**Product: powered standing transfer assist for wet bathrooms**

**Who and why**
- Carers at home and in small care homes, moving people who can bear some weight but can't rise alone.
- We make specialist aids and sell through dealers. They train the carer and do repairs by changing units.

**What it does**
- Takes a seated user, supported at feet, knees, chest and underarms, to a forward-leaning stand, then is wheeled to the next seat.
- The trunk leans forward early, as in a natural rise.

**Targets**
- Users 140 to 180 cm, up to 100 kg. Allow 800 N on the upper-body support, 800 N at the knees and 1,000 N underfoot.
- One rise in 15 to 25 seconds.
- 50 lifts per charge. No charging in the bathroom.
- Mass 32 kg.
- Passes a 650 mm doorway. No longer than 1,100 mm in any position.
- Feet step up no more than 80 mm.
- Stays on its wheels from lift-off to standing, and can be braked.

**Safety**
- Moves only while a key is held. Holds its height without power, has an emergency stop, and can be lowered with a dead battery.
- Gaps that close under power stay below 8 mm or above 25 mm.
- Coming down on a person, it stops at 150 N or less.
- Passes a proof load of 1.5 times the rating.

**Environment**
- Showers, soap and hosing to IPX6 (IEC 60529), 0 to 40 °C.
- Pad covers come off for washing.

**Business**
- 400 a year.
- Works cost €1,900, because the dealer's margin comes on top.

# The design

**What the rise asks for**

The user starts with the trunk nearly upright and ends leaning well forward over the feet. I want the chest plate to turn through 65°, from 68.5° off level to nearly flat, while the breastbone travels about 440 mm forward and 225 mm up. The support must also tip early in the rise.

The worst moment is lift-off. The rolls under the arms then lie level and far behind the main pivot. I size the drive for the whole 981 N of a 100 kg user at the middle of the rolls, more than the 800 N in the brief.

**One actuator for two motions**

A single rigid arm on a low pivot is the simplest layout, but 35° of swing carries the chest far enough and turns it only 35°. The other 30° needs a hinge at the nose of the arm. A second actuator there would do it, at the price of another motor, another sealed lead and software to keep the two in step. The €1,900 aim decides against that.

Instead, one actuator pushes a crank in the elbow of the arm, and a link carries the crank's turn to the chest hinge. That alone leaves a freedom open: at a given actuator length, the arm could sink while the support tips. Two control links, 296 mm between pins, therefore tie the crank's rod pin to the base. Each actuator length now has one pose. At the start the support tips about 1.8° for each degree of swing, against an average of 30/35, or 0.86°. The control links never come nearer than 35° to the crank's dead centre.

**Force and time**

At lift-off the middle of the rolls rises 4.8 mm per millimetre of stroke. The user asks for 981 × 4.8 = 4.7 kN, and I estimate 5.1 kN with the machine's own weight. I choose a 6 kN patient-lift actuator. Its self-locking worm holds every height without power, and its collar, turned by hand, lowers the arm. The linkage uses 90.3 mm of stroke, so 5 mm/s gives 18 s.

The unit must pull as well. Raised, the chest hinge stands only 13 mm behind the main pivot, and a user leaning forward resists the start of lowering. I estimate 3.5 kN for that, so I specify 4 kN of pull. At rest it must hold the proof load at the very tips of the rolls, 1.5 × 5.5 kN plus 0.4 kN of own weight, or 8.7 kN. The 6 kN rating doesn't cover that, so I also specify 9 kN at rest. I order the actuator to length, 443 mm shut and 91 mm of stroke. If a limit switch fails, it stalls on its own stop just behind the frame's, and the frame doesn't see the full force.

The chest link has a lever of only 34 mm on the chest support, so it carries 981 × 253/34 = 7.3 kN before own weight. It gets an M12 rod with stainless rod ends on 12 mm pins. The actuator's eye bears 5,100/(12 × 16) = 27 MPa, so I line it with bronze. The main pivot, crank, chest hinge and control links run in polymer bushes that need no grease and tolerate soap.

**A frame that lives in the shower**

Coated mild steel is cheaper, but every chip would rust, so the frame is 304 stainless and the pivot pins 316. The arm is a pair of bent 32 × 2.5 mm tubes. A 5 mm cheek on the inner side of each tube carries the hinge and crank pins, then runs round the elbow as a gusset. I estimate about 100 MPa there at lift-off, to be confirmed by the proof load.

At 400 a year, laser-cut plates and bent tubes need jigs but no special dies, which also serves the cost. Apart from the 2 mm knee plate, the steel plates are 3, 4, 5, 8 or 10 mm thick. Bores that must line up are reamed after welding, so weld distortion stays out of the pivots.

Two runners pass under the footplate and turn up into the knee posts. Two 5 mm side plates carry the main pivot and fold out at the bottom into the front outriggers. The doorway limits the track, so the castor stems stand at 224 and 232 mm from the middle. Castors under the heel would raise the deck. Fixed 45 mm rollers go there instead, and the tread lies 68 mm above the floor.

**Knees, chest and arms**

The knee pad sits on two 19 × 4 mm tubes that slide in the posts and pin at three settings, 20 mm apart. With 1.5 times 800 N at the middle of the pad's face, 184 mm above the tubes, each sees 1.5 × 800 × 184/2/598 = 185 MPa, below the 210 MPa yield of 304. A 3 mm wall would just reach yield. I put the locking pins level, through the tube's neutral plane, where the holes cost least strength. At the foremost setting the lowered arm guard faces the pad's top edge at about 45°. With the pad 8 mm further forward the gap would close to 22 mm, so it stands at 22 + 8 × 0.7 = 27.6 mm.

The chest cushion and rolls are self-skinning foam under removable coated-fabric covers. The loop handle bolts to the chest plate. Its root lies 75 mm along the plate from the chest hinge, where the middle of its tube stays 39 mm from the arm guard, which leaves a gap of 39 − 12.7 = 26 mm. At 53 mm the gap would close to about 10 mm. A push bar ahead of the base would add length, while this one folds back over the arm as the support comes down.

**Covers, battery and wiring**

Formed shells have cheaper tools, but these covers and cases need screw bosses, deep wells, ribs and locating lips. I take injection-moulded ABS, with a flame-retardant grade for controller and battery. Holes square to the mould's pull are drilled afterwards where that saves a slide.

The battery tips off the column for charging in a dry room. It has seven 2.5 Ah cells in series, 25.7 V. The stop switch sits in its supply lead, ahead of the control board. A separate key lowers the arm without the handset or microcontroller. The motor lead hangs in a free drip loop past the pivot, and a coiled lead serves the handset. Controller, battery and handset are welded shut and changed as units.

**Building and servicing it**

The welded frames are coated first, and the base gets its bushes, castors, rollers and footplate. The arm goes on its pivot pin, followed by control links, column guard, actuator, crank, link and chest support. The top cover and arm guard close over the linkage with screws. Controller and battery follow, then the knee pad slides in. With the knee pad and the arm's covers off and the arm propped, the actuator comes out by unplugging its lead and removing two pins.

**Check against the brief**

- 100 kg user: met on paper at the middle of the rolls, 5.1 kN against 6 kN. With 800 N at the very tips it is 5.5 kN plus 0.4 kN of own weight, which leaves almost nothing for friction in the bushes. That has to be worked out, and a stronger actuator ordered if the sum passes 6 kN.
- Loads at the knees and underfoot, and 1.5 times proof load: to be tested. On paper the knee tubes see 185 MPa at the proof load. With that load at the tips of the rolls, 384 mm from the feet of their 25 × 4 mm cores, the cores see 1.5 × 400 × 384/1,206 = 191 MPa, below the yield of 210 MPa, which a 3 mm wall would pass at 1.5 × 400 × 384/1,022 = 225 MPa. The actuator then holds 8.7 kN, against 9 kN at rest. Both stresses take left and right as equally loaded, so the test must cover uneven loads too. With 440 of the 800 N on one roll its core already reaches yield, as does a knee tube with 455 of its 800 N, so cores and knee tubes first need a larger or stronger tube. The chest link carries 1.5 × 800 × 418/34 = 14.8 kN in this case, for which its pins and rod ends are still to be calculated.
- User heights: to be tested with people at all three knee settings.
- Rise time: met, 18 s.
- 50 lifts: to be tested. At the full 180 W a rise takes 0.9 Wh of 64 Wh, so 71 rises before counting the lowering. Fifty rises leave 19 Wh, or 0.38 Wh for each lowering, whose current must be measured.
- Charging outside the bathroom: met.
- Mass: missed. I estimate 37.2 kg against 32 kg. Stainless frames and 8 to 10 mm plates are the price of stiffness in the wet. I see no cheap way to shed 5.2 kg, so I ask the buyer: will 38 kg do, which leaves 0.8 kg for the gaiters and pressure-sensitive edges in this list, or is a dearer, lighter frame wanted?
- Doorway: met rolling straight, about 550 mm wide. With both front castors turned fully outward, their pedals span 658 mm and would catch. Shorter pedals, or stems more than 4 mm further in on each side, must cure that.
- Length: met, about 960 mm lowered with the pedals forward.
- Step: met, 68 mm.
- Stability: to be tested. At lift-off the middle of the rolls lies 63 mm behind the rear rollers, so machine weight and feet must hold the front down. With 800 N at the tips, 228 mm behind, the tipping moment is 182 N·m. I must draw up the balance for both cases before release, and move the rollers back if the front lifts. All four castors have brakes.
- Holding without power, emergency stop and hand lowering: met on paper, by 9 kN at rest against 5.9 kN, the switch in the battery's lead and the collar. The effort to turn the collar under load is to be tested.
- Moving only while a key is held: to be tested with the controller's software.
- Closing gaps: missed in at least two places. The chest plate's front edge closes to about 14 mm from the top cover, and the V where the rod enters the column guard is 9 to 19 mm. The chest plate turns only 27 mm from its hinge, too close to stay more than 25 mm from the cover, so flexible gaiters must close its gap to the top cover as well as the V. Their folds, and fixings that follow the tilt and the rod without pinching, have still to be worked out.
- Stopping on a person: missed over most of the travel. The actuator's pull contact acts only in the lowest 35 mm of stroke, at an estimated 130 N under the cushion. Higher up it is bridged, because a leaning user needs the pull. The emergency lowering key bypasses it at every height. Waterproof pressure-sensitive edges under chest support, arm and the handle's root, clear of its grip, must stop lowering at 150 N or less at every height, with the emergency key too. Where they run, how their leads cross the hinges and how they break the emergency key's circuit have still to be worked out. They must also keep the closing gaps above 25 mm. Only 27.6 − 25 = 2.6 mm is to spare between arm guard and knee pad, and about 1 mm between arm guard and handle, so an edge in either gap means moving the pad or the handle again. The model below has neither these edges nor the gaiters yet, and can't be released until both are in.
- IPX6 and temperature: to be tested.
- Washable covers: to be tested. They come off by polyester coil zips with plastic sliders, which can't rust.
- Cost: not costed, so €1,900 isn't shown, and the costing must come before release. The single actuator, steelwork without special dies and bought bearings serve it.

design.py (build123d, millimetres) builds the pieces and their assembly, and ends with product, the parts list, where each made piece names the folder of its shop programs. Its other words: bodies: what moves as one, the first standing still; joins: how the copies of a body hold; joints: a tree, each at 0 in the pose drawn; stops: copies that meet at the end of a range; loops: pins that close a linkage; rolls: how it runs on the floor; cables: drawn only; order: each copy with the way it comes from, and how far; show: about six seconds of the product at work; along: threaded on before the wire is fixed; limbs: a latch, tab or flap that bends as part of its piece; carries: the load of its use; yearly: how many are made in a year; spec: the ratings, loads, sizes and flows of such a product; turn: leaves its place by turning; drives: what moves each axis; tools: tool points with their payload. Part 1 of 4:

FILE: design.py
"""Powered standing transfer assist for wet rooms.

One linear actuator pushes a crank in the elbow of the arm. Two control links tie the crank to the base, so each length of the
actuator has one pose: the arm swings forward, and the crank tips the chest support, fastest early in the stroke."""

import math
from bisect import bisect
from functools import cache
from itertools import accumulate

from build123d import *


# ---------------------------------------------------------------- axes
PIVOT_Z = 220  # main pivot, above the origin
SWING, TILT = 35, 30  # travel of the arm, and of the chest support on the arm
HINGE = (342, 465)  # chest hinge from the main pivot (y, z), arm lowered
LEAN = 13  # lowered, the column leans back by this and the upper arm rises by it
FOOT_LEAN, FOOT_LENGTH = 15, 91  # the column's short lowest leg
CHEST_LEAN = 68.5  # chest plate from level, lowered
ACTUATOR_FOOT = (167, 106)  # y, z

# ---------------------------------------------------------------- stock
THIN, BOX_PLATE_T, PLATE, THICK, HEAVY = 3, 4, 5, 8, 10
TUBE_D, TUBE_WALL = 32, 2.5
WALL, RUBBER, FABRIC = 2.5, 3, 1  # mouldings, rubber sheet, coated fabric
DRAFT = 1.5
PIN_D, LONG_PIN_D, PIN_PLAY, PIN_HEAD, PIN_TAIL = 12, 16, 0.05, 2, 2
PIN_ENDS, LONG_PIN_ENDS, AXLE_ENDS = (16, 9, 1.15), (20, 12, 1.35), (12, 6, 0.75)  # head, and groove for a DIN 6799 clip
M4_CLEAR, M6_CLEAR, M8_CLEAR = 4.5, 6.6, 9
COVER_SCREW, CASE_SCREW, BOARD_SCREW = 3.5, 2.9, 2.2  # tapping screws
CASE_CLEAR, BOARD_CLEAR = 3.2, 2.5

# ---------------------------------------------------------------- base
RUNNER_X, RUNNER_Z, RUNNER_END, RUNNER_BEND = 121, 43, 503, 50
POST_Y, SLEEVE_Z = 35, 289
SLEEVE_D, SLEEVE_WALL, SLEEVE_FRONT, SLEEVE_LENGTH = 25.4, 2, -79, 149
LINER_BORE, LINER_SEAT, FRONT_LINER, REAR_LINER, LINER_DEPTH = 20, 22, 30, 8, 97  # two bushes line each sleeve; the front one holds 28 or more of the carrier at every setting
KNEE_PIN_D, KNEE_PIN_HOLE, CARRIER_HOLE, KNEE_PIN_Y, KNEE_PITCH = 6, 6.2, 6.8, 57, 20
CROSS_Y, CROSS_W, CROSS_H, CROSS_WALL, CROSS_HALF = 175, 40, 25, 2.5, 110
SIDE_X = RUNNER_X - TUBE_D / 2 - PLATE  # inner face of the side plates
SIDE_BEND, SIDE_TOP, SIDE_REAR, SIDE_FRONT, OUTRIGGER_REAR = 6.5, 243, 43, -104, 18
OUTRIGGER_Z, OUTRIGGER_R = 120, 27
BRACE_ROOT, BRACE_TIP, BRACE_SHORT = 26, 6, 28  # depths of the gusset under an outrigger, and how far it ends from the castor's stem
FRONT_CASTOR, MIDDLE_CASTOR, MIDDLE_Z = (224, -93), (232, 123), 78
GUSSET_YS = (94, 147)
ROLLER_D, ROLLER_W, ROLLER_HUB, ROLLER_Y, AXLE_D = 45, 14, 22, 532.5, 8
ROLLER_X = SIDE_X + PLATE / 2
BEARER_Z = RUNNER_Z + TUBE_D / 2
BEARER_SCREWS = [(side * x, y) for side in (1, -1) for x, y in ((185, 262), (170, 478))]
DECK_WALL = 3
SPRUE_Y, SPRUE_HOLE = 290, 6
DECK_Z = BEARER_Z + THIN + DECK_WALL
DECK_HALF, DECK_FRONT, DECK_REAR, SKIRT_Z = 225, 68, 536, 18
PIVOT_D, PIVOT_THREAD, PIVOT_TUBE_D, PIVOT_SEAT, PIVOT_BUSH, PIVOT_FLANGE = 16, 12, 28, 20, 18, 2
PIVOT_TAIL, LAND, UNDERCUT_D, UNDERCUT_W = 15, 1, 9.4, 3
END_PLAY, NIP, PRESS = 0.5, 0.2, 0.08  # NIP: between a shoulder and the face of the wall that it stands in
POST_D, POST_LENGTH, POST_SPIGOT, POST_THREAD = 16, 20, 11, 8
STOP_POSTS = [(-63, 160), (11, 145), (11, 174)]  # front stop, rear stop, rear stop
LEVER_X, LEVER_FLANK = 86, 19
BRIDGE_D, BRIDGE_HALF, BRIDGE_NECK, BRIDGE_SPIGOT = 20, 74, 16, 12
BRIDGE_AT = (-29, 208)  # so close to the pivot that its gaps to the arm stay under 8 and take no finger
ANCHOR = (-35, 265)  # y, z of the control links' pin on the base

# ---------------------------------------------------------------- arm
ARM_X, ARM_BEND, ARM_SHORT = 53.5, 80, 32  # the tubes end this far before the hinge
TIE_W, TIE_YS, TIE_SCREW_X = 36, (-180, -58), 20
COLUMN_TIE_W, COLUMN_TIE_YS, COLUMN_SCREW_X = 24, (100, 170), 30.5
EYE_W, EYE_GAP = 16, 16.6  # rod eye and rod ends, and the forks that take them
HUB_D, HUB_SPIGOT, HUB_BORE, EYE_BORE = 28, 25, 18, 14
FORK_HALF = EYE_GAP / 2 + PLATE
BUSH_LENGTH, BUSH_FLANGE = 11, 1
CHEEK_X, CHEEK_TAIL = ARM_X - TUBE_D / 2 - PLATE, 60  # inner face, and its run down the column
HUB_HALF = CHEEK_X - BUSH_FLANGE - END_PLAY
CONTROL_LINK_X, CONTROL_LINK_W = FORK_HALF + BUSH_FLANGE + END_PLAY / 2, 16  # inner face and waist
CRANK_AT = (-246, -64)  # from the hinge, along and square to the upper arm
ROD_ARM, LINK_ARM = (50, 170), (40, 85)  # radius and bearing of the crank's two pins
CHEST_PIN = (30, -28)  # the link's pin on the chest support
ROD_END_REACH, ROD_END_R, LINK_THREAD, THIN_NUT, WASHER = 50, 16, 26, 6, 2.5
STRIP_W, STRIP_Z, STRIP_YS = 16, -59, (-128, -76)
SEAM_Z = -17
SEAM = [(-305, -57), (-289, -23, 30), (-255, SEAM_Z, 60)]  # where the top cover meets the guard
COVER_RIM = (-367, -19)
CROWN, CROWN_RISE = [(44, -410), (54, -290, 300), (54, -24, 30)], 1  # the top cover's raised middle panel, in plan
NOSE_SLOT, EAR_SLOT = 44, 25  # half widths of the openings at the hinge, in top cover and arm guard
COLUMN_GUARD_HALF, COLUMN_GUARD_RIM, COLUMN_GUARD_BACK = 66, 17, 47
TROUGH_HALF, TROUGH_Z, TROUGH_FLANK = 24, 35, 32  # the back of the column guard is sunk to keep 25 from the actuator's collar
TROUGH_RUN = [(0, 0), (100, 0), (185, 17)]  # y, and the rise of its floor

# ---------------------------------------------------------------- chest support
CHEST_Z = 27
CHEST_TOP = CHEST_Z + THICK
HANDLE_D, HANDLE_WALL, HANDLE_HALF, HANDLE_LENGTH = 25.4, 1.5, 177, 360
HANDLE_ROOT, HANDLE_DROP, HANDLE_BENDS = (75, 8), 24, (60, 85)  # so far back that the root stays 26 off the lowered arm guard
HANDLE_WEB_X, HANDLE_BOLT_X, HANDLE_BOLT_PITCH = 64, 56, 42
ROLL_ELBOW, ROLL_LENGTH, HORN_LENGTH, ROLL_BEND = (168, 20, 87), 335, 150, 70
ROLL_RISE, ROLL_SPLAY, HORN_TOE = 67, 10, 20
ROLL_HIGH, ROLL_WIDE, HORN_D, ROLL_EDGE, WELT_D, HORN_SEAM = 112, 96, 78, 14, 2, 70
MOUTH_TURN, MOUTH_AT = 33, 36  # the opening of a roll's cover round its core, outside the elbow
CORE_D, CORE_WALL, CORE_LENGTH = 25, 4, 290
ROLL_BOLTS = [(95, -27), (91, 17)]
STRAP_W, STRAP_AT, STRAP_TURN = 25, (30.5, -56), 23
CUSHION_SCREWS = [(side * x, y) for side in (1, -1) for x, y in ((58, -18), (54, 112))]
STANDOFF_D, M6_SINK, BOARD_INSET = 8.7, 13.44, 6  # a self-clinching standoff's barrel, an ISO 10642 head, and the foam's rim round its board

# ---------------------------------------------------------------- knee pad
KNEE_AT, KNEE_LEAN = (185, 368), 20  # lower front edge, set fully forward
KNEE_H, KNEE_HALF, KNEE_FLAT, KNEE_WING = 146, 268, 178, 35
FACING, KNEE_T, KNEE_FLANGE, FLAP_Z = 26, 2, 24, 98
KNEE_PLATE_HALF, KNEE_PLATE_Z, KNEE_SEAM, SLIT_HALF = 222, 16, 47, 11.5
CARRIER_D, CARRIER_WALL, CARRIER_BEND, CARRIER_LEAN, CARRIER_FRONT, CARRIER_CHAMFER = 19, 4, 30, 22, -65, 1

# ---------------------------------------------------------------- controller and battery, on the column's front
BOX_HALF, BOX_LOW, BOX_HIGH, BOX_R = 48, -77, 245, 10
BOX_PLATE_Z = TUBE_D / 2
BACK_Z = BOX_PLATE_Z + BOX_PLATE_T
DOCK_Z, DOCK_TOP, BOX_FRONT = BACK_Z + WALL, 46, 87
BAND_Y, BAND_BASE, BAND_FRONT = 26, 12, 5  # the lamp band: its middle, and its half widths
BULKHEAD_Y, DRAIN_D = 73, 4  # parts the sealed room of the board from the drained room of the latches
DOCK_SCREWS = [(side * 24, y) for side in (1, -1) for y in (95, 228)]
BOARD_T = 1.6
CONTROL_Z, CONTROL_SIZE, CONTROL_Y = 26, (82, 122), 7
CONTROL_SCREWS = [(side * 36, y) for side in (1, -1) for y in (-48, 62)]
LAMP_XS, PIPE_D, PIPE_Z = (-24, -12, 0, 12, 24), 3, 29.5
SOCKET_X, SOCKET_Z = 20, 33.5
SEAL, SQUEEZED = 1.5, 0.8  # sealing washers, and what is left of them under their flanges
CONTACT_Y, PLUG_Z = 56, 38.5  # the battery's contacts; the top of the board's plugs
PLUS_X, MINUS_X = -4.5, 4.5  # the two poles of these contacts
LID_END, LOWERING_Z = 10, 64  # the lid's inner end wall, and the emergency lowering key in its lower end
LIP, CROSS_WALL_T = 1.5, 1.4  # locating lips and inner walls of the welded cases
PACK_Z = DOCK_TOP + 0.2
PACK_RIM, PACK_END, PACK_TIP = PACK_Z + WALL, 45, 3  # the case's weld face and inner end wall; degrees by which the battery tips out
TOE_HOOK_XS, TOE_HOOK_Y, TOE_HOOK_Z = (24, 44.3), 43, PACK_RIM + 0.3
PACK_BOARD_Z, PACK_SIZE, PACK_Y = PACK_RIM + 5, (74, 152), 134
PACK_SCREWS = [(side * 27, y) for side in (1, -1) for y in (62.5, 205.5)]
PACK_WIRES = [(4, 204), (4, 64)]  # plus and minus
CELL_D, CELL_LENGTH, CELL_Z = 18.4, 65, 72.5
CELL_YS = [PACK_Y + 19.5 * k for k in range(-3, 4)]  # seven cells in series
TAB_T, TAB_SLOT = 0.3, (0.7, 4.6)
SPACER_X, SPACER_T, SPACER_HALF = 18, 3, 71.5
RIB_T, RIB_Z, RIB_GAP = 1.2, 69, 0.3  # ribs that box the cells in
LATCH_Y, LATCH_Z, LATCH_W, LATCH_BARB, LATCH_LEAD, BUTTON_D = 222, 66, 10, 1.5, 2, 13
TOP_SLOPE, STOP_Z, STOP_TRAVEL = 12, 66, 3

# ---------------------------------------------------------------- handset
HANDSET_LENGTH, HANDSET_WIDTHS, HANDSET_FACE, HANDSET_BACK, HANDSET_WALL = 140, (42, 52), 11, 12, 2
KEY_YS, KEY_D, HANDSET_SCREWS, HANDSET_BOARD_Z = (22, 46), 17, (-40, 0), 0
HANDSET_BOARD = (16, -56, 60, 4)  # half width, ends and corner radius
HOOK_T, HOOK_W, HOOK_Y, HOOK_FOOT, HOOK_WRAP, HOOK_TIP = 1.5, 26, 52, 26, 195, 7
HOOK_R = HANDLE_D / 2 - 0.4  # the hook grips the handle
HANDSET_PARK = 255  # with no carer to hold it, it hangs on the left side of the handle
COIL_R, COIL_TURNS = 5.5, 40


# ================================================================ geometry that follows from the sizes
def polar(radius, degrees):
    return Vector(radius * math.cos(math.radians(degrees)), radius * math.sin(math.radians(degrees)))


def bearing(v):
    return math.degrees(math.atan2(v.Y, v.X))


def tan(degrees):
    return math.tan(math.radians(degrees))


def crossing(p, a, q, b):
    """Where the line from p at bearing a meets the line from q at bearing b."""
    return p + polar((q - p).cross(polar(1, b)).Z / polar(1, a).cross(polar(1, b)).Z, a)


def meeting(p, a, q, b):
    """The point at distance a from p and b from q, left of the way from p to q."""
    apart = (q - p).length
    return p + polar(a, bearing(q - p) + math.degrees(math.acos((a * a + apart * apart - b * b) / (2 * a * apart))))


def yz(v):
    return Vector(v.Y, v.Z)


ACROSS = Plane.YZ.location  # stands a flat piece upright: its x runs rearward, its z across the machine
ARM = Pos(0, 0, PIVOT_Z) * Rot(SWING, 0, 0)
KINK = polar(FOOT_LENGTH, 90 + FOOT_LEAN)
ELBOW = crossing(KINK, 90 - LEAN, Vector(HINGE), LEAN)
UPPER = ARM * Pos(0, *HINGE) * Rot(LEAN, 0, 0)  # at the chest hinge, y along the upper arm
COLUMN = ARM * Pos(0, KINK.X, KINK.Y) * Rot(90 - LEAN, 0, 0)  # y up the column, z forward
CHEST_TURN = TILT - CHEST_LEAN - LEAN
CHEST = UPPER * Rot(CHEST_TURN, 0, 0)
KNEE = Pos(0, *KNEE_AT) * Rot(KNEE_LEAN, 0, 0)
SHELLS = UPPER * Rot(0, 0, 90)  # covers of the upper arm: x along it

CRANK = Vector(CRANK_AT)
ROD_PIN, LINK_PIN = CRANK + polar(*ROD_ARM), CRANK + polar(*LINK_ARM)
EAR_PIN = Vector(CHEST_PIN).rotate(Axis.Z, CHEST_TURN)
LINK_LENGTH, LINK_SLOPE = (EAR_PIN - LINK_PIN).length, bearing(EAR_PIN - LINK_PIN)
LINK = UPPER * Pos(0, LINK_PIN.X, LINK_PIN.Y) * Rot(LINK_SLOPE - 90, 0, 0)  # z along the link


def on_arm(point, swing=0):
    """Where a point of the upper arm lies (y, z), with the arm swung from the raised pose."""
    return yz((ARM * Rot(swing, 0, 0) * ARM.inverse() * UPPER * Pos(0, point.X, point.Y)).position)


ROD_RAISED = on_arm(ROD_PIN)
CONTROL_LINK_LENGTH = (ROD_RAISED - Vector(ANCHOR)).length
CONTROL_LINK = Pos(0, *ANCHOR) * Rot(bearing(ROD_RAISED - Vector(ANCHOR)), 0, 0)  # y along the links
ROD_LOWERED = meeting(Vector(ANCHOR), CONTROL_LINK_LENGTH, on_arm(CRANK, -SWING), ROD_ARM[0])
OPEN_LENGTH = (ROD_RAISED - Vector(ACTUATOR_FOOT)).length
STROKE = OPEN_LENGTH - (ROD_LOWERED - Vector(ACTUATOR_FOOT)).length
EYES_SHUT, EYES_OPEN = math.floor(OPEN_LENGTH - STROKE), math.ceil(OPEN_LENGTH)  # the actuator is ordered to length: between its eyes, on its own two stops
ACTUATOR = Pos(0, *ACTUATOR_FOOT) * Rot(bearing(ROD_RAISED - Vector(ACTUATOR_FOOT)) - 90, 0, 0)

ROLL_WAY = Vector(tan(ROLL_SPLAY), *tuple(polar(1, ROLL_RISE))[:2]).normalized()
HORN_WAY = polar(1, -90 - HORN_TOE)
ROLL_ANGLE = ROLL_WAY.get_angle(HORN_WAY)
CORE_FOOT = Vector(ROLL_ELBOW) - ROLL_WAY * ((ROLL_ELBOW[2] - CHEST_TOP - THICK) / ROLL_WAY.Z)
CORE_MITRE = ROLL_WAY.get_angle(Vector(0, 0, 1))
CORE_SAWN = CORE_LENGTH + (Vector(ROLL_ELBOW) - CORE_FOOT).length

STOP = COLUMN * Pos(0, BOX_HIGH - 1 - (STOP_Z - DOCK_TOP) * tan(TOP_SLOPE), STOP_Z) * Rot(TOP_SLOPE - 90, 0, 0)
HANDLE = CHEST * Pos(0, *HANDLE_ROOT) * Rot(HANDLE_DROP, 0, 0)
HANDSET = HANDLE * Plane((-HANDLE_HALF, -HANDSET_PARK, 0), x_dir=(0, -1, 0), z_dir=(-1, 0, 0)).location * Pos(0, -HOOK_Y, HANDSET_BACK + HOOK_T + HOOK_R)


# ================================================================ sketching aids
def course(*corners, closed=False, inset=0):
    """A line through corners (x, y) or (x, y, radius). A closed one runs anticlockwise and may be set in."""
    points, turns = [Vector(c[0], c[1]) for c in corners], []
    for k, corner in enumerate(corners):
        p = points[k]
        if not closed and k in (0, len(points) - 1):
            turns.append((p, p, p))
            continue
        back, on = (points[k - 1] - p).normalized(), (points[(k + 1) % len(points)] - p).normalized()
        half, middle, convex = math.acos(back.dot(on)) / 2, (back + on).normalized(), math.copysign(1, on.cross(back).Z)
        radius = corner[2] - convex * inset if len(corner) > 2 else 0
        p += middle * (convex * inset / math.sin(half))
        turns.append((p + back * (radius / math.tan(half)), p + middle * (radius / math.sin(half) - radius), p + on * (radius / math.tan(half))))
    return chained(turns, closed)


def chained(turns, closed=True):
    """Arcs (start, middle, end) and the straights between them."""
    edges = []
    for k, (a, m, b) in enumerate(turns):
        if (a - b).length > 1e-6:
            edges.append(Edge.make_three_point_arc(a, m, b))
        following = turns[(k + 1) % len(turns)][0]
        if (closed or k < len(turns) - 1) and (following - b).length > 1e-6:
            edges.append(Edge.make_line(b, following))
    return Wire(edges)


def outline(*corners, inset=0):
    return Face(course(*corners, closed=True, inset=inset))


def both_sides(*corners):
    """The corners of the +x half, from low y to high y, and their mirror images."""
    return [*corners, *[(-c[0], *c[1:]) for c in corners[::-1] if c[0]]]


def oblong(half, low, high, *radius):
    return both_sides((half, low, *radius), (half, high, *radius))


def around(*circles):
    """The outline of a band laid anticlockwise round circles (x, y, radius); a negative radius bends it inward."""
    normals, turns = [], []
    for a, b in zip(circles, circles[1:] + circles[:1]):
        run = Vector(b[0] - a[0], b[1] - a[1])
        normals.append(bearing(run) - math.degrees(math.acos((a[2] - b[2]) / run.length)))
    for k, (x, y, r) in enumerate(circles):
        wrap = (normals[k] - normals[k - 1]) % 360 - (360 if r < 0 else 0)
        turns.append([Vector(x, y) + polar(r, normals[k - 1] + wrap * share) for share in (0, 0.5, 1)])
    return Face(chained(turns))


def at(point, radius):
    return (point.X, point.Y, radius)


def prism(plane, corners, start, end):
    """An outline on a plane, drawn out from start to end along the plane's normal."""
    return Solid.extrude(plane.offset(start) * outline(*corners), plane.z_dir * (end - start))


def tub(corners, low, high, edge, wall=0.0, draft=DRAFT, top=None):
    """A drafted body from low to high with a rounded top edge; with a wall, the room inside it."""
    if top:
        share = 1 - wall / (high - low)
        top = [tuple(u + (v - u) * share for u, v in zip(a, b)) for a, b in zip(corners, top)]
    lean = (high - wall - low) * tan(draft)
    solid = Solid.make_loft([course(*corners, closed=True, inset=wall).moved(Pos(0, 0, low)), course(*(top or corners), closed=True, inset=wall + lean).moved(Pos(0, 0, high - wall))], ruled=True)
    return solid.fillet(edge - wall, solid.edges().group_by(Axis.Z)[-1]) if edge > wall else solid


def boss(x, y, root, tip, d):
    """A drafted boss or core pin from z = root to z = tip, where it is d across."""
    return Solid.make_cone(d / 2 + abs(tip - root) * tan(1), d / 2, abs(tip - root), Plane((x, y, root), z_dir=(0, 0, tip - root)))


def pilot(x, y, mouth, floor, screw):
    """The cored hole of a tapping screw."""
    deep, radius = abs(floor - mouth), 0.42 * screw
    return Solid.make_cone(radius, radius - deep * tan(0.5), deep, Plane((x, y, mouth), z_dir=(0, 0, floor - mouth)))


def bent_tube(path, d, wall):
    start = path.order_edges()[0]
    with BuildPart() as tube:
        with BuildSketch(Plane(start @ 0, x_dir=(0, 0, 1), z_dir=start % 0)):
            Circle(d / 2)
            Circle(d / 2 - wall, mode=Mode.SUBTRACT)
        sweep(path=path)
    return tube.part


def flat_piece(shape, thickness, holes=(), windows=()):
    """A piece cut from sheet: its outline, less round holes (x, y, d) and windows."""
    with BuildPart() as piece:
        with BuildSketch():
            add(shape)
            for x, y, d in holes:
                with Locations((x, y)):
                    Circle(d / 2, mode=Mode.SUBTRACT)
            for window in windows:
                add(window, mode=Mode.SUBTRACT)
        extrude(amount=thickness, dir=(0, 0, 1))
    return piece.part


def turned(*profile):
    """A round piece from its half section (radius, z)."""
    with BuildPart() as piece:
        revolve(Plane.XZ * outline(*profile), Axis.Z)
    return piece.part


def section(x, half, base, top, n):
    """A domed section across x: flat at base, as full as n says (2 is an ellipse), its sides drafted."""
    high = top - base
    lean = min(tan(2) * abs(high), 0.6 * half)
    turns = [k * math.pi / 400 for k in range(401)]
    rise = [abs(math.sin(t)) ** (2 / n) if 0 < k < 400 else 0 for k, t in enumerate(turns)]
    fine = [Vector(x, (half - lean * r) * math.copysign(abs(math.cos(t)) ** (2 / n), math.cos(t)), base + high * r) for t, r in zip(turns, rise)]
    run = [0, *accumulate((b - a).length for a, b in zip(fine, fine[1:]))]
    spots = [(bisect(run, s := run[-1] * k / 16) - 1, s) for k in range(1, 16)]
    points = [fine[0], *(fine[i] + (fine[i + 1] - fine[i]) * ((s - run[i]) / (run[i + 1] - run[i])) for i, s in spots), fine[-1]]
    ways = [Vector(0, -lean, way * high).normalized() * (run[-1] / 16) for way in (1, -1)]
    return Wire([Edge.make_spline(points, ways, parameters=list(range(17)), scale=False), Edge.make_line(fine[-1], fine[0])])


def even(rows, count):
    """Rows at even steps, on curves that pass through the given ones and never overshoot them."""
    steps = [math.hypot(b[0] - a[0], max(abs(v - u) for u, v in zip(a[1:4], b[1:4]))) for a, b in zip(rows, rows[1:])]
    rates = [[(v - u) / h for u, v in zip(a, b)] for a, b, h in zip(rows, rows[1:], steps)]
    slopes = [rates[0], *([2 * p * q / (p + q) if p * q > 0 else 0 for p, q in zip(a, b)] for a, b in zip(rates, rates[1:])), rates[-1]]
    out = []
    for i in range(count):
        s, k = i * sum(steps) / (count - 1), 0
        while k < len(steps) - 1 and s > steps[k]:
            s, k = s - steps[k], k + 1
        t, h = s / steps[k], steps[k]
        out.append([(1 + 2 * t) * (1 - t) ** 2 * a + t * (1 - t) ** 2 * h * p + t * t * (3 - 2 * t) * b + t * t * (t - 1) * h * q for a, b, p, q in zip(rows[k], rows[k + 1], slopes[k], slopes[k + 1])])
    return out


def hood(rows, wall=0.0, count=30):
    """A smooth domed body along x through rows (x, half width, base, top, fullness); with a wall, the room inside it."""
    rows, sections = even(rows, count), []
    for k, (x, half, base, top, n) in enumerate(rows):
        a, b, up = rows[max(k - 1, 0)], rows[min(k + 1, count - 1)], math.copysign(1, top - base)
        ridge = Vector(b[0] - a[0], b[3] - a[3]).normalized()
        sections.append(section(x + up * wall * ridge.Y, half - wall, base - up * wall / 2, top - up * wall * ridge.X, n))
    return Solid.make_loft(sections)


# ================================================================ base frame
RUNNER_PATH = [(RUNNER_END, RUNNER_Z), (POST_Y, RUNNER_Z, RUNNER_BEND), (POST_Y, SLEEVE_Z)]


def make_runner():
    """Runs under the footplate and turns up into the knee post, which is coped for its sleeve."""
    with BuildPart() as runner:
        add(bent_tube(course(*RUNNER_PATH), TUBE_D, TUBE_WALL))
        with BuildSketch(Plane.YZ.offset(POST_Y)):
            with Locations((SLEEVE_Z, 0)):
                Circle(SLEEVE_D / 2)
        extrude(amount=TUBE_D, both=True, mode=Mode.SUBTRACT)
    return runner.part


def make_knee_sleeve():
    """Its pin lies level, where the carrier bends least. It is reamed from the rear after welding, down to the shoulder that stops its front bush."""
    with BuildPart() as sleeve:
        with BuildSketch():
            Circle(SLEEVE_D / 2)
            Circle(SLEEVE_D / 2 - SLEEVE_WALL, mode=Mode.SUBTRACT)
        extrude(amount=SLEEVE_LENGTH)
        with Locations((0, 0, SLEEVE_LENGTH)):
            Hole(LINER_SEAT / 2, LINER_DEPTH)
        with Locations(Pos(0, 0, KNEE_PIN_Y - SLEEVE_FRONT) * Rot(0, 90, 0)):
            Cylinder(KNEE_PIN_HOLE / 2, 2 * SLEEVE_D, mode=Mode.SUBTRACT)
    return sleeve.part


def make_cross_member():
    """Box tube between the runners, coped at both ends."""
    with BuildPart() as member:
        with BuildSketch(Plane.YZ):
            RectangleRounded(CROSS_H, CROSS_W, 2 * CROSS_WALL)
            RectangleRounded(CROSS_H - 2 * CROSS_WALL, CROSS_W - 2 * CROSS_WALL, CROSS_WALL, mode=Mode.SUBTRACT)
        extrude(amount=CROSS_HALF, both=True)
        with Locations((RUNNER_X, 0), (-RUNNER_X, 0)):
            Cylinder(TUBE_D / 2, 2 * CROSS_W, mode=Mode.SUBTRACT)
    return member.part


def make_actuator_lug():
    eye = Vector(ACTUATOR_FOOT) - Vector(CROSS_Y, RUNNER_Z)
    shape = around((-22, -15, 8), (22, -15, 8), (22, 20, 8), at(eye, 13))
    window = outline(*oblong(CROSS_W / 2 + 0.2, -CROSS_H / 2 - 0.2, CROSS_H / 2 + 0.2, 2 * CROSS_WALL))
    return flat_piece(shape, THICK, [at(eye, PIN_D)], [window])


def make_bridge():
    """Its spigots and shoulders locate the side plates."""
    r, neck, spigot, end = BRIDGE_D / 2, BRIDGE_NECK / 2, BRIDGE_SPIGOT / 2, SIDE_X + PLATE
    half = [(r, BRIDGE_HALF), (neck, BRIDGE_HALF + r - neck), (neck, SIDE_X), (spigot, SIDE_X), (spigot, end - 0.5), (spigot - 0.5, end), (0, end)]
    return turned(*[(x, -z) for x, z in half[::-1]], *half)


ANCHOR_EYE = Vector(ANCHOR) - Vector(BRIDGE_AT)


def make_anchor_lug():
    """Its pin's hole is reamed after welding, in the jig that reams the main pivot.."""
    return flat_piece(around((0, 0, BRIDGE_D / 2 + 4.5), at(ANCHOR_EYE, 12)), PLATE, [(0, 0, BRIDGE_D + 0.3), at(ANCHOR_EYE, PIN_D)])


def side_plate(pivot_hole):
    """Carries the main pivot, and is bent out at the bottom into the outrigger of a front castor, whose heel is coped for the knee post and welded to it."""
    low, bend_top = OUTRIGGER_Z - PIVOT_Z, OUTRIGGER_Z - PIVOT_Z + PLATE + SIDE_BEND
    castor, post, root = (FRONT_CASTOR[0] - SIDE_X, FRONT_CASTOR[1]), (RUNNER_X - SIDE_X, POST_Y), PLATE + SIDE_BEND
    with BuildPart() as plate:
        with BuildSketch(Plane.YZ):
            add(outline((SIDE_FRONT, bend_top), (OUTRIGGER_REAR, bend_top), (OUTRIGGER_REAR, bend_top + 4, 3), (SIDE_REAR, bend_top + 4, 4), (SIDE_REAR, SIDE_TOP - PIVOT_Z, 6), (-24, SIDE_TOP - PIVOT_Z, 25), (-73, -18, 130)))
            Circle(pivot_hole / 2, mode=Mode.SUBTRACT)
            with Locations((BRIDGE_AT[0], BRIDGE_AT[1] - PIVOT_Z)):
                Circle(BRIDGE_SPIGOT / 2 + 0.1, mode=Mode.SUBTRACT)
            with Locations(*[(y, z - PIVOT_Z) for y, z in STOP_POSTS]):
                Circle(M8_CLEAR / 2, mode=Mode.SUBTRACT)
        extrude(amount=PLATE)
        with BuildSketch(Plane.XZ.offset(-OUTRIGGER_REAR)):
            with Locations((root, bend_top)):
                Circle(root)
                Circle(SIDE_BEND, mode=Mode.SUBTRACT)
                Rectangle(root, root, align=Align.MAX, mode=Mode.INTERSECT)
        extrude(amount=OUTRIGGER_REAR - SIDE_FRONT)
        with BuildSketch(Plane.XY.offset(low)):
            add(around((root, SIDE_FRONT, 0), (*castor, OUTRIGGER_R), (post[0] + TUBE_D / 2 + 2, POST_Y - 3, 3), (*post, 0), (root, OUTRIGGER_REAR, 0)))
            with Locations(post):
                Circle(TUBE_D / 2, mode=Mode.SUBTRACT)
            with Locations(castor):
                Circle(6.25, mode=Mode.SUBTRACT)
        extrude(amount=PLATE)
    return plate.part


def make_side_plate_right():
    """The pivot pin passes through it, and finds its own place endwise."""
    return side_plate(PIVOT_D)


def make_side_plate_left():
    """It is clamped between the pivot pin's shoulder and its nut."""
    with BuildPart() as plate:
        add(side_plate(PIVOT_THREAD))
        mirror(about=Plane.YZ, mode=Mode.REPLACE)
    return plate.part


OUTRIGGER = Vector(FRONT_CASTOR) - Vector(RUNNER_X, POST_Y)


def make_outrigger_gusset():
    """Runs under an outrigger from the knee post to the castor, and tapers clear of its swinging pedal.."""
    root, tip = TUBE_D / 2, OUTRIGGER.length - BRACE_SHORT
    return flat_piece(outline((root, 0), (root, -BRACE_ROOT), (tip, -BRACE_TIP, 3), (tip, 0)), PLATE)


def make_castor_plate():
    reach, half = RUNNER_X + 5 - MIDDLE_CASTOR[0], (GUSSET_YS[1] + PLATE - GUSSET_YS[0]) / 2 + 2
    return flat_piece(around((reach, 4 - half, 4), (-60, 4 - half, 4), (0, 0, 17), (-60, half - 4, 4), (reach, half - 4, 4)), HEAVY, [(0, 0, 10)], [Pos(-66, 0) * outline(*oblong(28, -13, 13, 8))])


def make_castor_gusset():
    """Sits astride the runner and carries the plate of a middle castor."""
    top = MIDDLE_Z - RUNNER_Z
    with BuildPart() as gusset:
        with BuildSketch():
            add(outline((8, -4), (24, -4, 3), (28, 20, 10), (48, top - 4), (48, top), (2, top), (-9, 18, 4), (-9, 8)))
            Circle(TUBE_D / 2, mode=Mode.SUBTRACT)
        extrude(amount=PLATE)
    return gusset.part


def make_foot_bearer():
    """Lies on the runners."""
    shape = outline(*both_sides((140, 212, 8), (208, 246, 15), (203, 500, 30), (128, 521, 30), (82, 521, 15), (48, 464, 44)))
    windows = [outline(*[(x + dx, *c) for x, *c in oblong(half, low, low + 40, 12)]) for dx, half in ((0, 52), (168, 18), (-168, 18)) for low in (284, 364)]
    return flat_piece(shape, THIN, [(x, y, M4_CLEAR) for x, y in BEARER_SCREWS], windows)


def make_roller_bracket():
    top = BEARER_Z - ROLLER_D / 2
    return flat_piece(around((0, 0, 10), (-14, top, 0), (-85, top, 0), (-80, 14, 5)), PLATE, [(0, 0, AXLE_D)])


def headed_pin(d, grip, head_d, groove_d, groove_w):
    """A pin with a head under z = 0 and the groove of a DIN 6799 clip beyond its grip."""
    r, end = (d - PIN_PLAY) / 2, grip + groove_w + PIN_TAIL
    return turned((0, -PIN_HEAD), (head_d / 2 - 0.4, -PIN_HEAD), (head_d / 2, 0.4 - PIN_HEAD), (head_d / 2, 0), (r, 0), (r, grip), (groove_d / 2, grip), (groove_d / 2, grip + groove_w), (r, grip + groove_w), (r, end - 0.6), (r - 0.6, end), (0, end))


AXLE_GRIP = PLATE + 2 * ROLLER_HUB + 4 * END_PLAY
LONG_GRIP, MIDDLE_GRIP, SHORT_GRIP = (2 * half + END_PLAY for half in (CHEEK_X + PLATE, CONTROL_LINK_X + PLATE, FORK_HALF))


def make_roller_axle():
    return headed_pin(AXLE_D, AXLE_GRIP, *AXLE_ENDS)


def make_long_pin():
    return headed_pin(LONG_PIN_D, LONG_GRIP, *LONG_PIN_ENDS)


MIDDLE_END = MIDDLE_GRIP / 2 + PIN_ENDS[2] + PIN_TAIL


def make_middle_pin():
    """A clip at each end, so that the control links go on once the pin stands between the arm's tubes."""
    r, groove, grip = (PIN_D - PIN_PLAY) / 2, PIN_ENDS[1] / 2, MIDDLE_GRIP / 2
    half = [(r, grip), (groove, grip), (groove, MIDDLE_END - PIN_TAIL), (r, MIDDLE_END - PIN_TAIL), (r, MIDDLE_END - 0.6), (r - 0.6, MIDDLE_END), (0, MIDDLE_END)]
    return turned(*[(x, -z) for x, z in half[::-1]], *half)


def make_short_pin():
    return headed_pin(PIN_D, SHORT_GRIP, *PIN_ENDS)


PIVOT_HALF = SIDE_X + PLATE
PIVOT_END = PIVOT_HALF + PIVOT_TAIL


def make_pivot_pin():
    """Its left shoulder bears on the inside of the side plate; the right nut runs over an undercut and clamps its washer to the other shoulder."""
    r, t, u = PIVOT_D / 2, PIVOT_THREAD / 2, UNDERCUT_D / 2
    left = [(0, -PIVOT_END), (t - 1.2, -PIVOT_END), (t, 1.2 - PIVOT_END), (t, -SIDE_X), (r - 0.3, -SIDE_X), (r, 0.3 - SIDE_X)]
    low, high = PIVOT_HALF + LAND, PIVOT_HALF + LAND + UNDERCUT_W
    right = [(r, PIVOT_HALF - 0.3), (r - 0.3, PIVOT_HALF), (t, PIVOT_HALF), (t, low), (u, low), (u, high), (t, high), (t, PIVOT_END - 1.2), (t - 1.2, PIVOT_END), (0, PIVOT_END)]
    return turned(*left, *right)


def make_stop_post():
    """Its spigot passes through the pivot cover, so that the screw tightens on steel."""
    r, s, t, end = POST_D / 2, POST_SPIGOT / 2, POST_THREAD / 2, -WALL - NIP
    return turned((t, end), (s - 0.3, end), (s, end + 0.3), (s, 0), (r, 0), (r, POST_LENGTH - 0.4), (r - 0.4, POST_LENGTH), (t, POST_LENGTH))


PIVOT_COVER_PLAN = [(-101, -98, 8), (26, -98, 8), (26, 17, 8), (-22, 17, 22), (-68, -22, 120)]
PIVOT_COVER_H = POST_LENGTH + WALL


def pivot_cover_notch():
    """Opens the cover at the top, for the bridge, the pivot tube and its stop lever."""
    y, z = BRIDGE_AT[0] - BRIDGE_NECK / 2 - 4, BRIDGE_AT[1] - PIVOT_Z - BRIDGE_NECK / 2 - 4
    return [Solid.make_loft([course((y + lean, 40), (y + lean, z + lean, 13), (40, z + lean), (40, 40), closed=True).moved(Pos(0, 0, high)) for high, lean in ((-10, -1), (40, 1.5))], ruled=True)]


def make_pivot_cover_left():
    with BuildPart() as cover:
        add(tub(PIVOT_COVER_PLAN, 0, PIVOT_COVER_H, 6, draft=3))
        add(tub(PIVOT_COVER_PLAN, 0, PIVOT_COVER_H, 6, WALL, draft=3), mode=Mode.SUBTRACT)
        add(pivot_cover_notch(), mode=Mode.SUBTRACT)
        with Locations(*[(y, z - PIVOT_Z, PIVOT_COVER_H) for y, z in STOP_POSTS]):
            Hole(POST_SPIGOT / 2 + 0.15, WALL + 1)
    return cover.part


def make_pivot_cover_right():
    with BuildPart() as cover:
        add(make_pivot_cover_left())
        mirror(about=Plane.YZ, mode=Mode.REPLACE)
    return cover.part


# ================================================================ footplate
DECK_PLAN = both_sides((DECK_HALF, DECK_FRONT, 14), (DECK_HALF - 3, DECK_REAR - 14, 55), (135, DECK_REAR, 60), (76, DECK_REAR, 36), (42, 476, 44))
WING_X = 172
WING = [(DECK_FRONT + 6, 76, 56, 66, 4), (DECK_FRONT + 8, 80, 56, 84, 4.5), (DECK_FRONT + 17, 85, 56, 97, 4.5), (110, 88, 56, 102, 4.5), (150, 86, 56, 99, 4.5), (175, 76, 56, 89, 4), (200, 58, 56, 72, 3.5), (222, 44, 56, 61, 3)]


@cache
def footplate_body(wall=0.0):
    """The deck, with a wing raised over each middle castor."""
    wing = hood(WING, wall, 24)
    return tub(DECK_PLAN, SKIRT_Z - 2, DECK_Z, 9, wall, draft=3).fuse(*[wing.moved(Pos(side * WING_X, 0, 0) * Rot(0, 0, 90)) for side in (1, -1)])


def footplate_arches():
    """What is cut from below: the step in the skirt, and the arches for castors, runners and rollers."""
    far = 330
    arches = [prism(Plane.YZ, [(0, 0), (620, 0), (620, SKIRT_Z), (405, SKIRT_Z), (390, SKIRT_Z + 9), (0, SKIRT_Z + 9)], -far, far)]
    for side in (1, -1):
        castor = [(0, 0), (242, 0), (229, 28), (212, 60, 40), (170, 81, 40), (0, 81)]
        runner = [(96, 0), (175, 0), (170, 79), (150, 74), (140, 63), (102, 63)]
        roller = [(70, 0), (136, 0), (132, 52, 6), (74, 52, 6)]
        arches.append(Solid.make_loft([(Plane.YZ.offset(side * x) * outline(*[(y, z - drop * bool(z), *r) for y, z, *r in castor])).outer_wire() for x, drop in ((148, 17), (160, 0))], ruled=True))
        arches.append(prism(Plane.YZ, castor, side * 160, side * far))
        arches.append(prism(Plane.XZ, [(side * x, *c) for x, *c in runner][::side], 0, -DECK_FRONT - 12))
        arches.append(prism(Plane.XZ, [(side * x, *c) for x, *c in roller][::side], -DECK_REAR + 22, -620))
    return arches


def footplate_slot():
    """Lets the actuator's motor and lug through the deck."""
    plan = both_sides((54, 40), (48, 112, 10), (7, 112, 5), (7, 209, 5))
    return [tub(plan, SKIRT_Z - 10, DECK_Z + 10, 0, draft=1)]


def footplate_blank():
    with BuildPart() as plate:
        add(footplate_body())
        add(footplate_body(DECK_WALL), mode=Mode.SUBTRACT)
        for cutter in footplate_arches() + footplate_slot():
            add(cutter, mode=Mode.SUBTRACT)
        with Locations(*[(x, y, DECK_Z) for x, y in BEARER_SCREWS]):
            CounterSinkHole(M4_CLEAR / 2, 4.5, DECK_WALL + 1, 90)
    return plate.part


def make_footplate():
    """Its sprue is drilled out under the tread."""
    with BuildPart() as plate:
        add(footplate_blank())
        with Locations((0, SPRUE_Y, DECK_Z)):
            Hole(SPRUE_HOLE / 2, DECK_WALL + 1)
    return plate.part


def make_tread():
    """A key reaches the footplate's screws through it."""
    shape = outline(*both_sides((DECK_HALF - 22, 232, 25), (DECK_HALF - 24, DECK_REAR - 30, 40), (132, DECK_REAR - 18, 42), (86, DECK_REAR - 18, 20), (52, 458, 60)))
    return flat_piece(shape, RUBBER, [(x, y, 10) for x, y in BEARER_SCREWS])


# ================================================================ arm frame
ARM_PATH = [(0, 0), at(KINK, ARM_BEND), at(ELBOW, ARM_BEND), tuple(Vector(HINGE) - polar(ARM_SHORT, LEAN))[:2]]
TIE_HALF = ARM_X - TUBE_D / 2
PIVOT_TUBE_HALF = SIDE_X - PIVOT_FLANGE - END_PLAY


def make_arm_tube():
    """One side of column and upper arm, coped for the pivot tube."""
    with BuildPart() as tube:
        add(bent_tube(course(*ARM_PATH), TUBE_D, TUBE_WALL))
        Cylinder(PIVOT_TUBE_D / 2, 2 * TUBE_D, mode=Mode.SUBTRACT)
    return tube.part


def make_pivot_tube():
    r, seat, end = PIVOT_TUBE_D / 2, PIVOT_SEAT / 2, PIVOT_TUBE_HALF
    half = [(r, end - 0.5), (r - 0.5, end), (seat + 0.4, end), (seat, end - 0.4), (seat, end - PIVOT_BUSH - 2), (seat - 0.5, end - PIVOT_BUSH - 2)]
    return turned(*[(x, -z) for x, z in half[::-1]], *half)


def make_stop_lever():
    """Raised, its rear edge lies on the rear posts."""
    edge, r = STOP_POSTS[1][0] - POST_D / 2, POST_D / 2
    post = (Vector(STOP_POSTS[0]) - Vector(0, PIVOT_Z)).rotate(Axis.Z, SWING)
    front = lambda along: tuple(post + polar(r, LEVER_FLANK) + polar(along, 90 + LEVER_FLANK))[:2]
    with BuildPart() as lever:
        with BuildSketch():
            add(outline((*front(-4), 2), (edge, -89, 2), (edge, -40, 9), (18, -34, 6), (19.5, 0), (-10, -8), (-6, -32, 12), (*front(28), 15)))
            Circle(20)
            Circle(PIVOT_TUBE_D / 2 + 0.15, mode=Mode.SUBTRACT)
        extrude(amount=HEAVY)
    return lever.part


def make_arm_tie():
    return flat_piece(outline(*oblong(CHEEK_X, -TIE_W / 2, TIE_W / 2)), HEAVY, [(side * TIE_SCREW_X, 0, M4_CLEAR) for side in (1, -1)])


def make_column_tie():
    return flat_piece(outline(*oblong(TIE_HALF, -COLUMN_TIE_W / 2, COLUMN_TIE_W / 2)), PLATE, [(side * COLUMN_SCREW_X, 0, 4) for side in (1, -1)])


ARM_BEND_AT = Vector(-(Vector(HINGE) - ELBOW).length + ARM_BEND * tan(45 - LEAN), -ARM_BEND)  # centre of the elbow, from the hinge


def make_cheek():
    """Welded along the inside of an arm tube, round its elbow and down the column as a gusset."""
    tail = ARM_BEND_AT + polar(ARM_BEND, 180 - 2 * LEAN) + polar(CHEEK_TAIL, 270 - 2 * LEAN)
    shape = around(at(CRANK, 18), (-160, -64, -50), (0, 0, 16), at(ARM_BEND_AT, ARM_BEND + 8), at(tail, 8), (-290, -140, -60))
    return flat_piece(shape, PLATE, [(0, 0, LONG_PIN_D), at(CRANK, LONG_PIN_D), at(ROD_PIN, PIN_D + 2)], [around((-224, -29, 10), (-270, -26, 9))])


def make_belly_strip():
    """A stirrup between the cheeks, under the link."""
    outer, inner, top = CHEEK_X, CHEEK_X - THIN, -STRIP_Z - HEAVY / 2
    with BuildPart() as strip:
        extrude(Plane.XZ * outline(*both_sides((outer, 0, 2 * THIN), (outer, top), (inner, top), (inner, THIN, THIN))), STRIP_W / 2, both=True)
        with Locations((0, 0, THIN)):
            Hole(2, THIN)
    return strip.part


LEAD_CLIP = (-57, -18)


def make_box_plate():
    """Forked at its foot, where the lowered column takes in the anchor of the control links."""
    shape = outline((44, -45, 4), (55, 10, 8), (55, BOX_HIGH + 3, 6), (-55, BOX_HIGH + 3, 6), (-55, 5, 6), (-65, -8, 6), (-65, -28, 6), (-44, -45, 6), (-32, -45, 4), (-32, 84, 10), (32, 84, 10), (32, -45, 4))
    windows = [outline(*oblong(32, 106, 217, 10))]
    return flat_piece(shape, BOX_PLATE_T, [*[(x, y, 4) for x, y in DOCK_SCREWS], (*LEAD_CLIP, 5)], windows)


# ================================================================ crank and links
def make_hub():
    """As long as the cheeks allow, so that its bushes bear a load on one roll."""
    r, s, b, gap = HUB_D / 2, (HUB_SPIGOT - PIN_PLAY) / 2, HUB_BORE / 2, EYE_GAP / 2
    return turned((b, -HUB_HALF), (s - 0.3, -HUB_HALF), (s, 0.3 - HUB_HALF), (s, -gap), (r, -gap), (r, gap), (s, gap), (s, HUB_HALF - 0.3), (s - 0.3, HUB_HALF), (b, HUB_HALF))


def make_crank_plate():
    rod, link = polar(*ROD_ARM), polar(*LINK_ARM)
    return flat_piece(around((0, 0, 19), at(link, 13), at(rod, 13)), PLATE, [(0, 0, HUB_SPIGOT), at(rod, PIN_D), at(link, PIN_D)])


def make_control_link():
    """Ties the crank's rod pin to the base. It stays 35 degrees or more off the crank's dead centre, and its rear edge is cut back from the actuator's collar."""
    length, eye, blend = CONTROL_LINK_LENGTH, 13, 40
    rear = eye - CONTROL_LINK_W - blend
    shape = around((0, 0, eye), (35, rear, -blend), (length - 60, rear, -blend), (length, 0, eye))
    return flat_piece(shape, PLATE, [(0, 0, EYE_BORE), (length, 0, EYE_BORE)])


LINK_ROD = LINK_LENGTH - 2 * (ROD_END_REACH - 18)


def make_link_rod():
    """Threaded M12 at both ends; its rod ends set the tilt in half turns, and a thin nut locks each."""
    return turned((0, 0), (4.8, 0), (6, 1.2), (6, LINK_ROD - 1.2), (4.8, LINK_ROD), (0, LINK_ROD))


# ================================================================ covers of the arm
TOP_COVER = [(-392, 76, -70, -48, 2.6), (-367, 76, -68, -19, 2.9), (-334, 76, -66, 8, 3.5), (-300, 76, -62, 24, 4.7), (-262, 76, -50, 31, 5.3), (-200, 76, -36, 31.5, 5),
             (-60, 76, -28, 31.5, 4.8), (-20, 76, -28, 31, 4.7), (2, 74, -28, 24.5, 4.4), (15, 71, -28, 13, 4.2), (21, 67, -28, -3, 4), (23.5, 62, -28, -22, 4)]
ARM_GUARD = [(-322, 73, -8, -129, 3.2), (-290, 73, -8, -126, 3.2), (-265, 73, -8, -114, 3.3), (-234, 73.5, -8, -95, 3.5), (-189, 74, -8, -78, 3.8), (-146, 74, -8, -71, 4),
             (-84, 74, -8, -67, 4), (-41, 73.5, -8, -60, 4), (-17, 72, -8, -52, 4), (-3, 70, -8, -39, 4), (5, 66, -8, -25, 4), (8, 62, -8, -13, 4)]
WELL_D = 11


@cache
def top_cover_body(wall=0.0):
    return hood(TOP_COVER, wall, 36)


@cache
def arm_guard_body(wall=0.0):
    return hood(ARM_GUARD, wall, 32)


def crown(wall=0.0):
    """The raised panel, whose edges run down the top cover as two creases."""
    plan = Solid.extrude(Plane.XY.offset(-90) * Rot(0, 0, -90) * outline(*both_sides(*CROWN), inset=wall), (0, 0, 140))
    return top_cover_body(wall - CROWN_RISE) & plan

def under_top_cover():
    """All below the cover's rim, and the slot for the hinge of the chest support."""
    front = Vector(COVER_RIM) + (Vector(COVER_RIM) - Vector(SEAM[0])) * 1.1
    rim = [(front.X, -160), (70, -160), (70, SEAM_Z), *SEAM[::-1], (front.X, front.Y)]
    slot = [(-NOSE_SLOT - 2, -40), (NOSE_SLOT + 2, -40), (NOSE_SLOT - 1, 21, 4), (1 - NOSE_SLOT, 21, 4)]
    return [prism(Plane.XZ, rim, -130, 130), prism(Plane.YZ, slot, 0, 70)]


def make_top_cover():
    with BuildPart() as cover:
        add([top_cover_body(), crown()])
        add([top_cover_body(WALL), crown(WALL)], mode=Mode.SUBTRACT)
        for cutter in under_top_cover():
            add(cutter, mode=Mode.SUBTRACT)
        for x, y in ((x, side * TIE_SCREW_X) for x in TIE_YS for side in (1, -1)):
            add(boss(x, y, 31, HEAVY / 2, 2 * COVER_SCREW))
            add(pilot(x, y, HEAVY / 2, 30, COVER_SCREW), mode=Mode.SUBTRACT)
    return cover.part


def over_arm_guard():
    """All above the guard's rim, with the opening for the link."""
    rim = [(-370, -150), (-316, -150), (SEAM[0][0] + 0.6, SEAM[0][1] - 0.6), *[(x + 0.4, z - 0.5, r) for x, z, r in SEAM[1:]], (60, SEAM_Z - 0.5), (60, 40), (-370, 40)]
    slot = [(-EAR_SLOT + 1, -59, 4), (EAR_SLOT - 1, -59, 4), (EAR_SLOT + 2, 0), (-EAR_SLOT - 2, 0)]
    return [prism(Plane.XZ, rim, -130, 130), prism(Plane.YZ, slot, -34, 60)]


def arm_guard_window():
    return [Solid.make_loft([course((-330, -half), (-296 + half, -half, 14), (-296 + half, half, 14), (-330, half), closed=True).moved(Pos(0, 0, z)) for z, half in ((-140, 22), (-100, 24))], ruled=True)]


def arm_guard_wells(wall=0.0):
    """The screw wells: with a wall, their outsides."""
    return [boss(x, 0, -90, STRIP_Z - WALL + wall, WELL_D + 2 * wall) for x in STRIP_YS]


def make_arm_guard():
    with BuildPart() as guard:
        add(arm_guard_body())
        add(arm_guard_body(WALL).cut(*arm_guard_wells(WALL)), mode=Mode.SUBTRACT)
        for cutter in over_arm_guard() + arm_guard_window() + arm_guard_wells():
            add(cutter, mode=Mode.SUBTRACT)
        with Locations(*[(x, 0, STRIP_Z) for x in STRIP_YS]):
            Hole(M4_CLEAR / 2, WALL + 1)
    return guard.part


COLUMN_GUARD_SCREWS = [(side * COLUMN_SCREW_X, y) for side in (1, -1) for y in COLUMN_TIE_YS]


def trough(wall=0.0):
    """The hollow down the guard's back, in which the raised actuator lies; it runs out above the collar."""
    corners = both_sides((TROUGH_HALF, TROUGH_Z, 5), (TROUGH_HALF + 20 / tan(TROUGH_FLANK), TROUGH_Z + 20))
    rim = Plane.XZ * course(*corners, closed=True, inset=-wall)
    return Solid.make_loft([rim.moved(Pos(0, y, rise)) for y, rise in TROUGH_RUN], ruled=True)


def column_guard_body(wall=0.0):
    return tub(oblong(COLUMN_GUARD_HALF, 14, 290, 16), COLUMN_GUARD_RIM, COLUMN_GUARD_BACK, 12, wall, draft=4) - trough(wall)


def column_guard_ends():
    """The slant that meets the arm guard and ends short of the rod's pin, the slot in which the actuator and the control links lie, and the links' way in at the foot."""
    slant = [(249, 0), (320, 0), (320, 60), (150, 60), (247, COLUMN_GUARD_RIM + 10)]
    slot = both_sides((22, 42, 8), (22, 182, 10), (25, 192, 10), (25, 300))
    foot = both_sides((24, 0), (23, TROUGH_Z - WALL, 2))
    return [prism(Plane.YZ, slant, -90, 90), tub(slot, 30, 60, 0, draft=-2), prism(Plane.XZ, foot, 0, -35)]


def column_guard_wells(wall=0.0):
    return [boss(x, y, COLUMN_GUARD_BACK - 0.5 if wall else COLUMN_GUARD_BACK + 5, PLATE / 2 + WALL - wall, 9 + 2 * min(wall, 2)) for x, y in COLUMN_GUARD_SCREWS]


def column_guard_steps():
    """A shallow step in each rear corner, at the foot."""
    return [prism(Plane.XY, [(side * x, y) for x, y in ((52, 0), (70, 0), (70, 56), (52, 56))][::side], 36, 60) - column_guard_body(0.8) for side in (1, -1)]


def make_column_guard():
    with BuildPart() as guard:
        add(column_guard_body())
        add(column_guard_body(WALL), mode=Mode.SUBTRACT)
        add([well - trough(WALL / 2) for well in column_guard_wells(WALL)])
        for cutter in column_guard_ends() + column_guard_wells() + column_guard_steps():
            add(cutter, mode=Mode.SUBTRACT)
        with Locations(*[(x, y, PLATE / 2 + WALL) for x, y in COLUMN_GUARD_SCREWS]):
            Hole(M4_CLEAR / 2, WALL + 1)
    return guard.part


# ================================================================ chest support
HANDLE_BOLTS = [(side * HANDLE_BOLT_X, HANDLE_ROOT[0] + way * HANDLE_BOLT_PITCH / 2) for side in (1, -1) for way in (1, -1)]
HANDLE_PATH = [(0.25, 0), (HANDLE_HALF, 0, HANDLE_BENDS[0]), (HANDLE_HALF, HANDLE_LENGTH, HANDLE_BENDS[1]), (-HANDLE_HALF, HANDLE_LENGTH, HANDLE_BENDS[1]), (-HANDLE_HALF, 0, HANDLE_BENDS[0]), (-0.25, 0)]


def make_chest_plate():
    shape = outline(*both_sides((42, -29, 60), (88, -60, 34), (128, -24, 34), (66, 129, 14)))
    holes = [*[(side * x, y, M8_CLEAR) for x, y in ROLL_BOLTS for side in (1, -1)], *[(x, y, 6) for x, y in HANDLE_BOLTS]]
    with BuildPart() as plate:
        add(flat_piece(shape, THICK, holes, [outline(*oblong(38, 58, 114, 12))]))
        with Locations(*[Pos(x, y) * Rot(180, 0, 0) for x, y in CUSHION_SCREWS]):
            CounterSinkHole(M6_CLEAR / 2, M6_SINK / 2, THICK, 90)
    return plate.part


def make_chest_ear():
    """Its rear edge keeps clear of the handle."""
    ear = around((0, 0, 18), (*CHEST_PIN, 13), (53, 8, -14.7), (44, CHEST_Z, 0), (1, CHEST_Z, 0))
    return flat_piece(ear, PLATE, [(0, 0, HUB_SPIGOT), (*CHEST_PIN, PIN_D)])


def make_handle():
    """A closed loop, butt welded under the chest plate; the seam is drawn open."""
    return bent_tube(course(*HANDLE_PATH), HANDLE_D, HANDLE_WALL)


def make_handle_foot():
    shape = outline((-10, -29, 4), (19, -29, 4), (19, 29, 4), (-10, 29, 4))
    return flat_piece(shape, PLATE, [(0, way * HANDLE_BOLT_PITCH / 2, M6_CLEAR) for way in (1, -1)])


def make_handle_web():
    top = CHEST_Z - PLATE - HANDLE_ROOT[1]
    with BuildPart() as web:
        with BuildSketch():
            add(outline((8, -3), (17, -3, 2), (25, top), (8, top)))
            Circle(HANDLE_D / 2, mode=Mode.SUBTRACT)
        extrude(amount=PLATE)
    return web.part


def make_roll_foot():
    """Bolted on the chest plate; carries a roll's core, and lies under its horn."""
    shape = around((*ROLL_BOLTS[1], 15), (*ROLL_BOLTS[0], 15), (118, -76, 14), at(CORE_FOOT, 22))
    return flat_piece(shape, THICK, [(x, y, 8) for x, y in ROLL_BOLTS])


def make_roll_core():
    with BuildPart() as core:
        with BuildSketch(Plane.XY.offset(-CORE_D)):
            Circle(CORE_D / 2)
            Circle(CORE_D / 2 - CORE_WALL, mode=Mode.SUBTRACT)
        extrude(amount=CORE_SAWN + CORE_D)
        split(bisect_by=Plane.XY.rotated((0, -CORE_MITRE, 0)))
    return core.part


ROLL_PATH = course(tuple(polar(HORN_LENGTH, ROLL_ANGLE))[:2], (0, 0, ROLL_BEND), (ROLL_LENGTH, 0))


def roll_size(share):
    """Width and height, so far along from the horn's tip."""
    grown = min(max((share - 0.1) / 0.35, 0), 1)
    grown = grown * grown * (3 - 2 * grown)
    return HORN_D + (ROLL_WIDE - HORN_D) * grown, HORN_D + 0.1 + (ROLL_HIGH - HORN_D) * grown


@cache
def roll_body(inset=0):
    """An oval roll that bends and tapers into a round horn; x runs along the roll from its elbow."""
    with BuildPart() as body:
        for share in (k / 30 for k in range(31)):
            with BuildSketch(Plane(ROLL_PATH @ share, x_dir=(0, 0, 1), z_dir=ROLL_PATH % share).offset(inset * ((share == 0) - (share == 1)))):
                Ellipse(*(size / 2 - inset for size in roll_size(share)))
        loft()
        fillet([edge for face in body.faces().filter_by(GeomType.PLANE) for edge in face.edges()], ROLL_EDGE - inset)
    return body.part


def roll_bore():
    return Solid.make_cylinder(CORE_D / 2, CORE_LENGTH + 150, Plane((CORE_LENGTH, 0, 0), z_dir=(-1, 0, 0)))


def make_roll():
    """Closed-skin foam, bonded on its core."""
    with BuildPart() as roll:
        add(roll_body(FABRIC))
        add(roll_bore(), mode=Mode.SUBTRACT)
    return roll.part


def make_roll_cover_right():
    """One of the two panels of a roll's waterproof sleeve. The zip in their lower seam is left out."""
    with BuildPart() as panel:
        add(roll_body().split(Plane.XY))
        add(roll_body(FABRIC).split(Plane.XY), mode=Mode.SUBTRACT)
        split(bisect_by=Plane(-polar(MOUTH_AT, MOUTH_TURN), z_dir=polar(1, MOUTH_TURN)))
    return panel.part


def make_roll_cover_left():
    with BuildPart() as panel:
        add(make_roll_cover_right())
        mirror(about=Plane.XY, mode=Mode.REPLACE)
    return panel.part
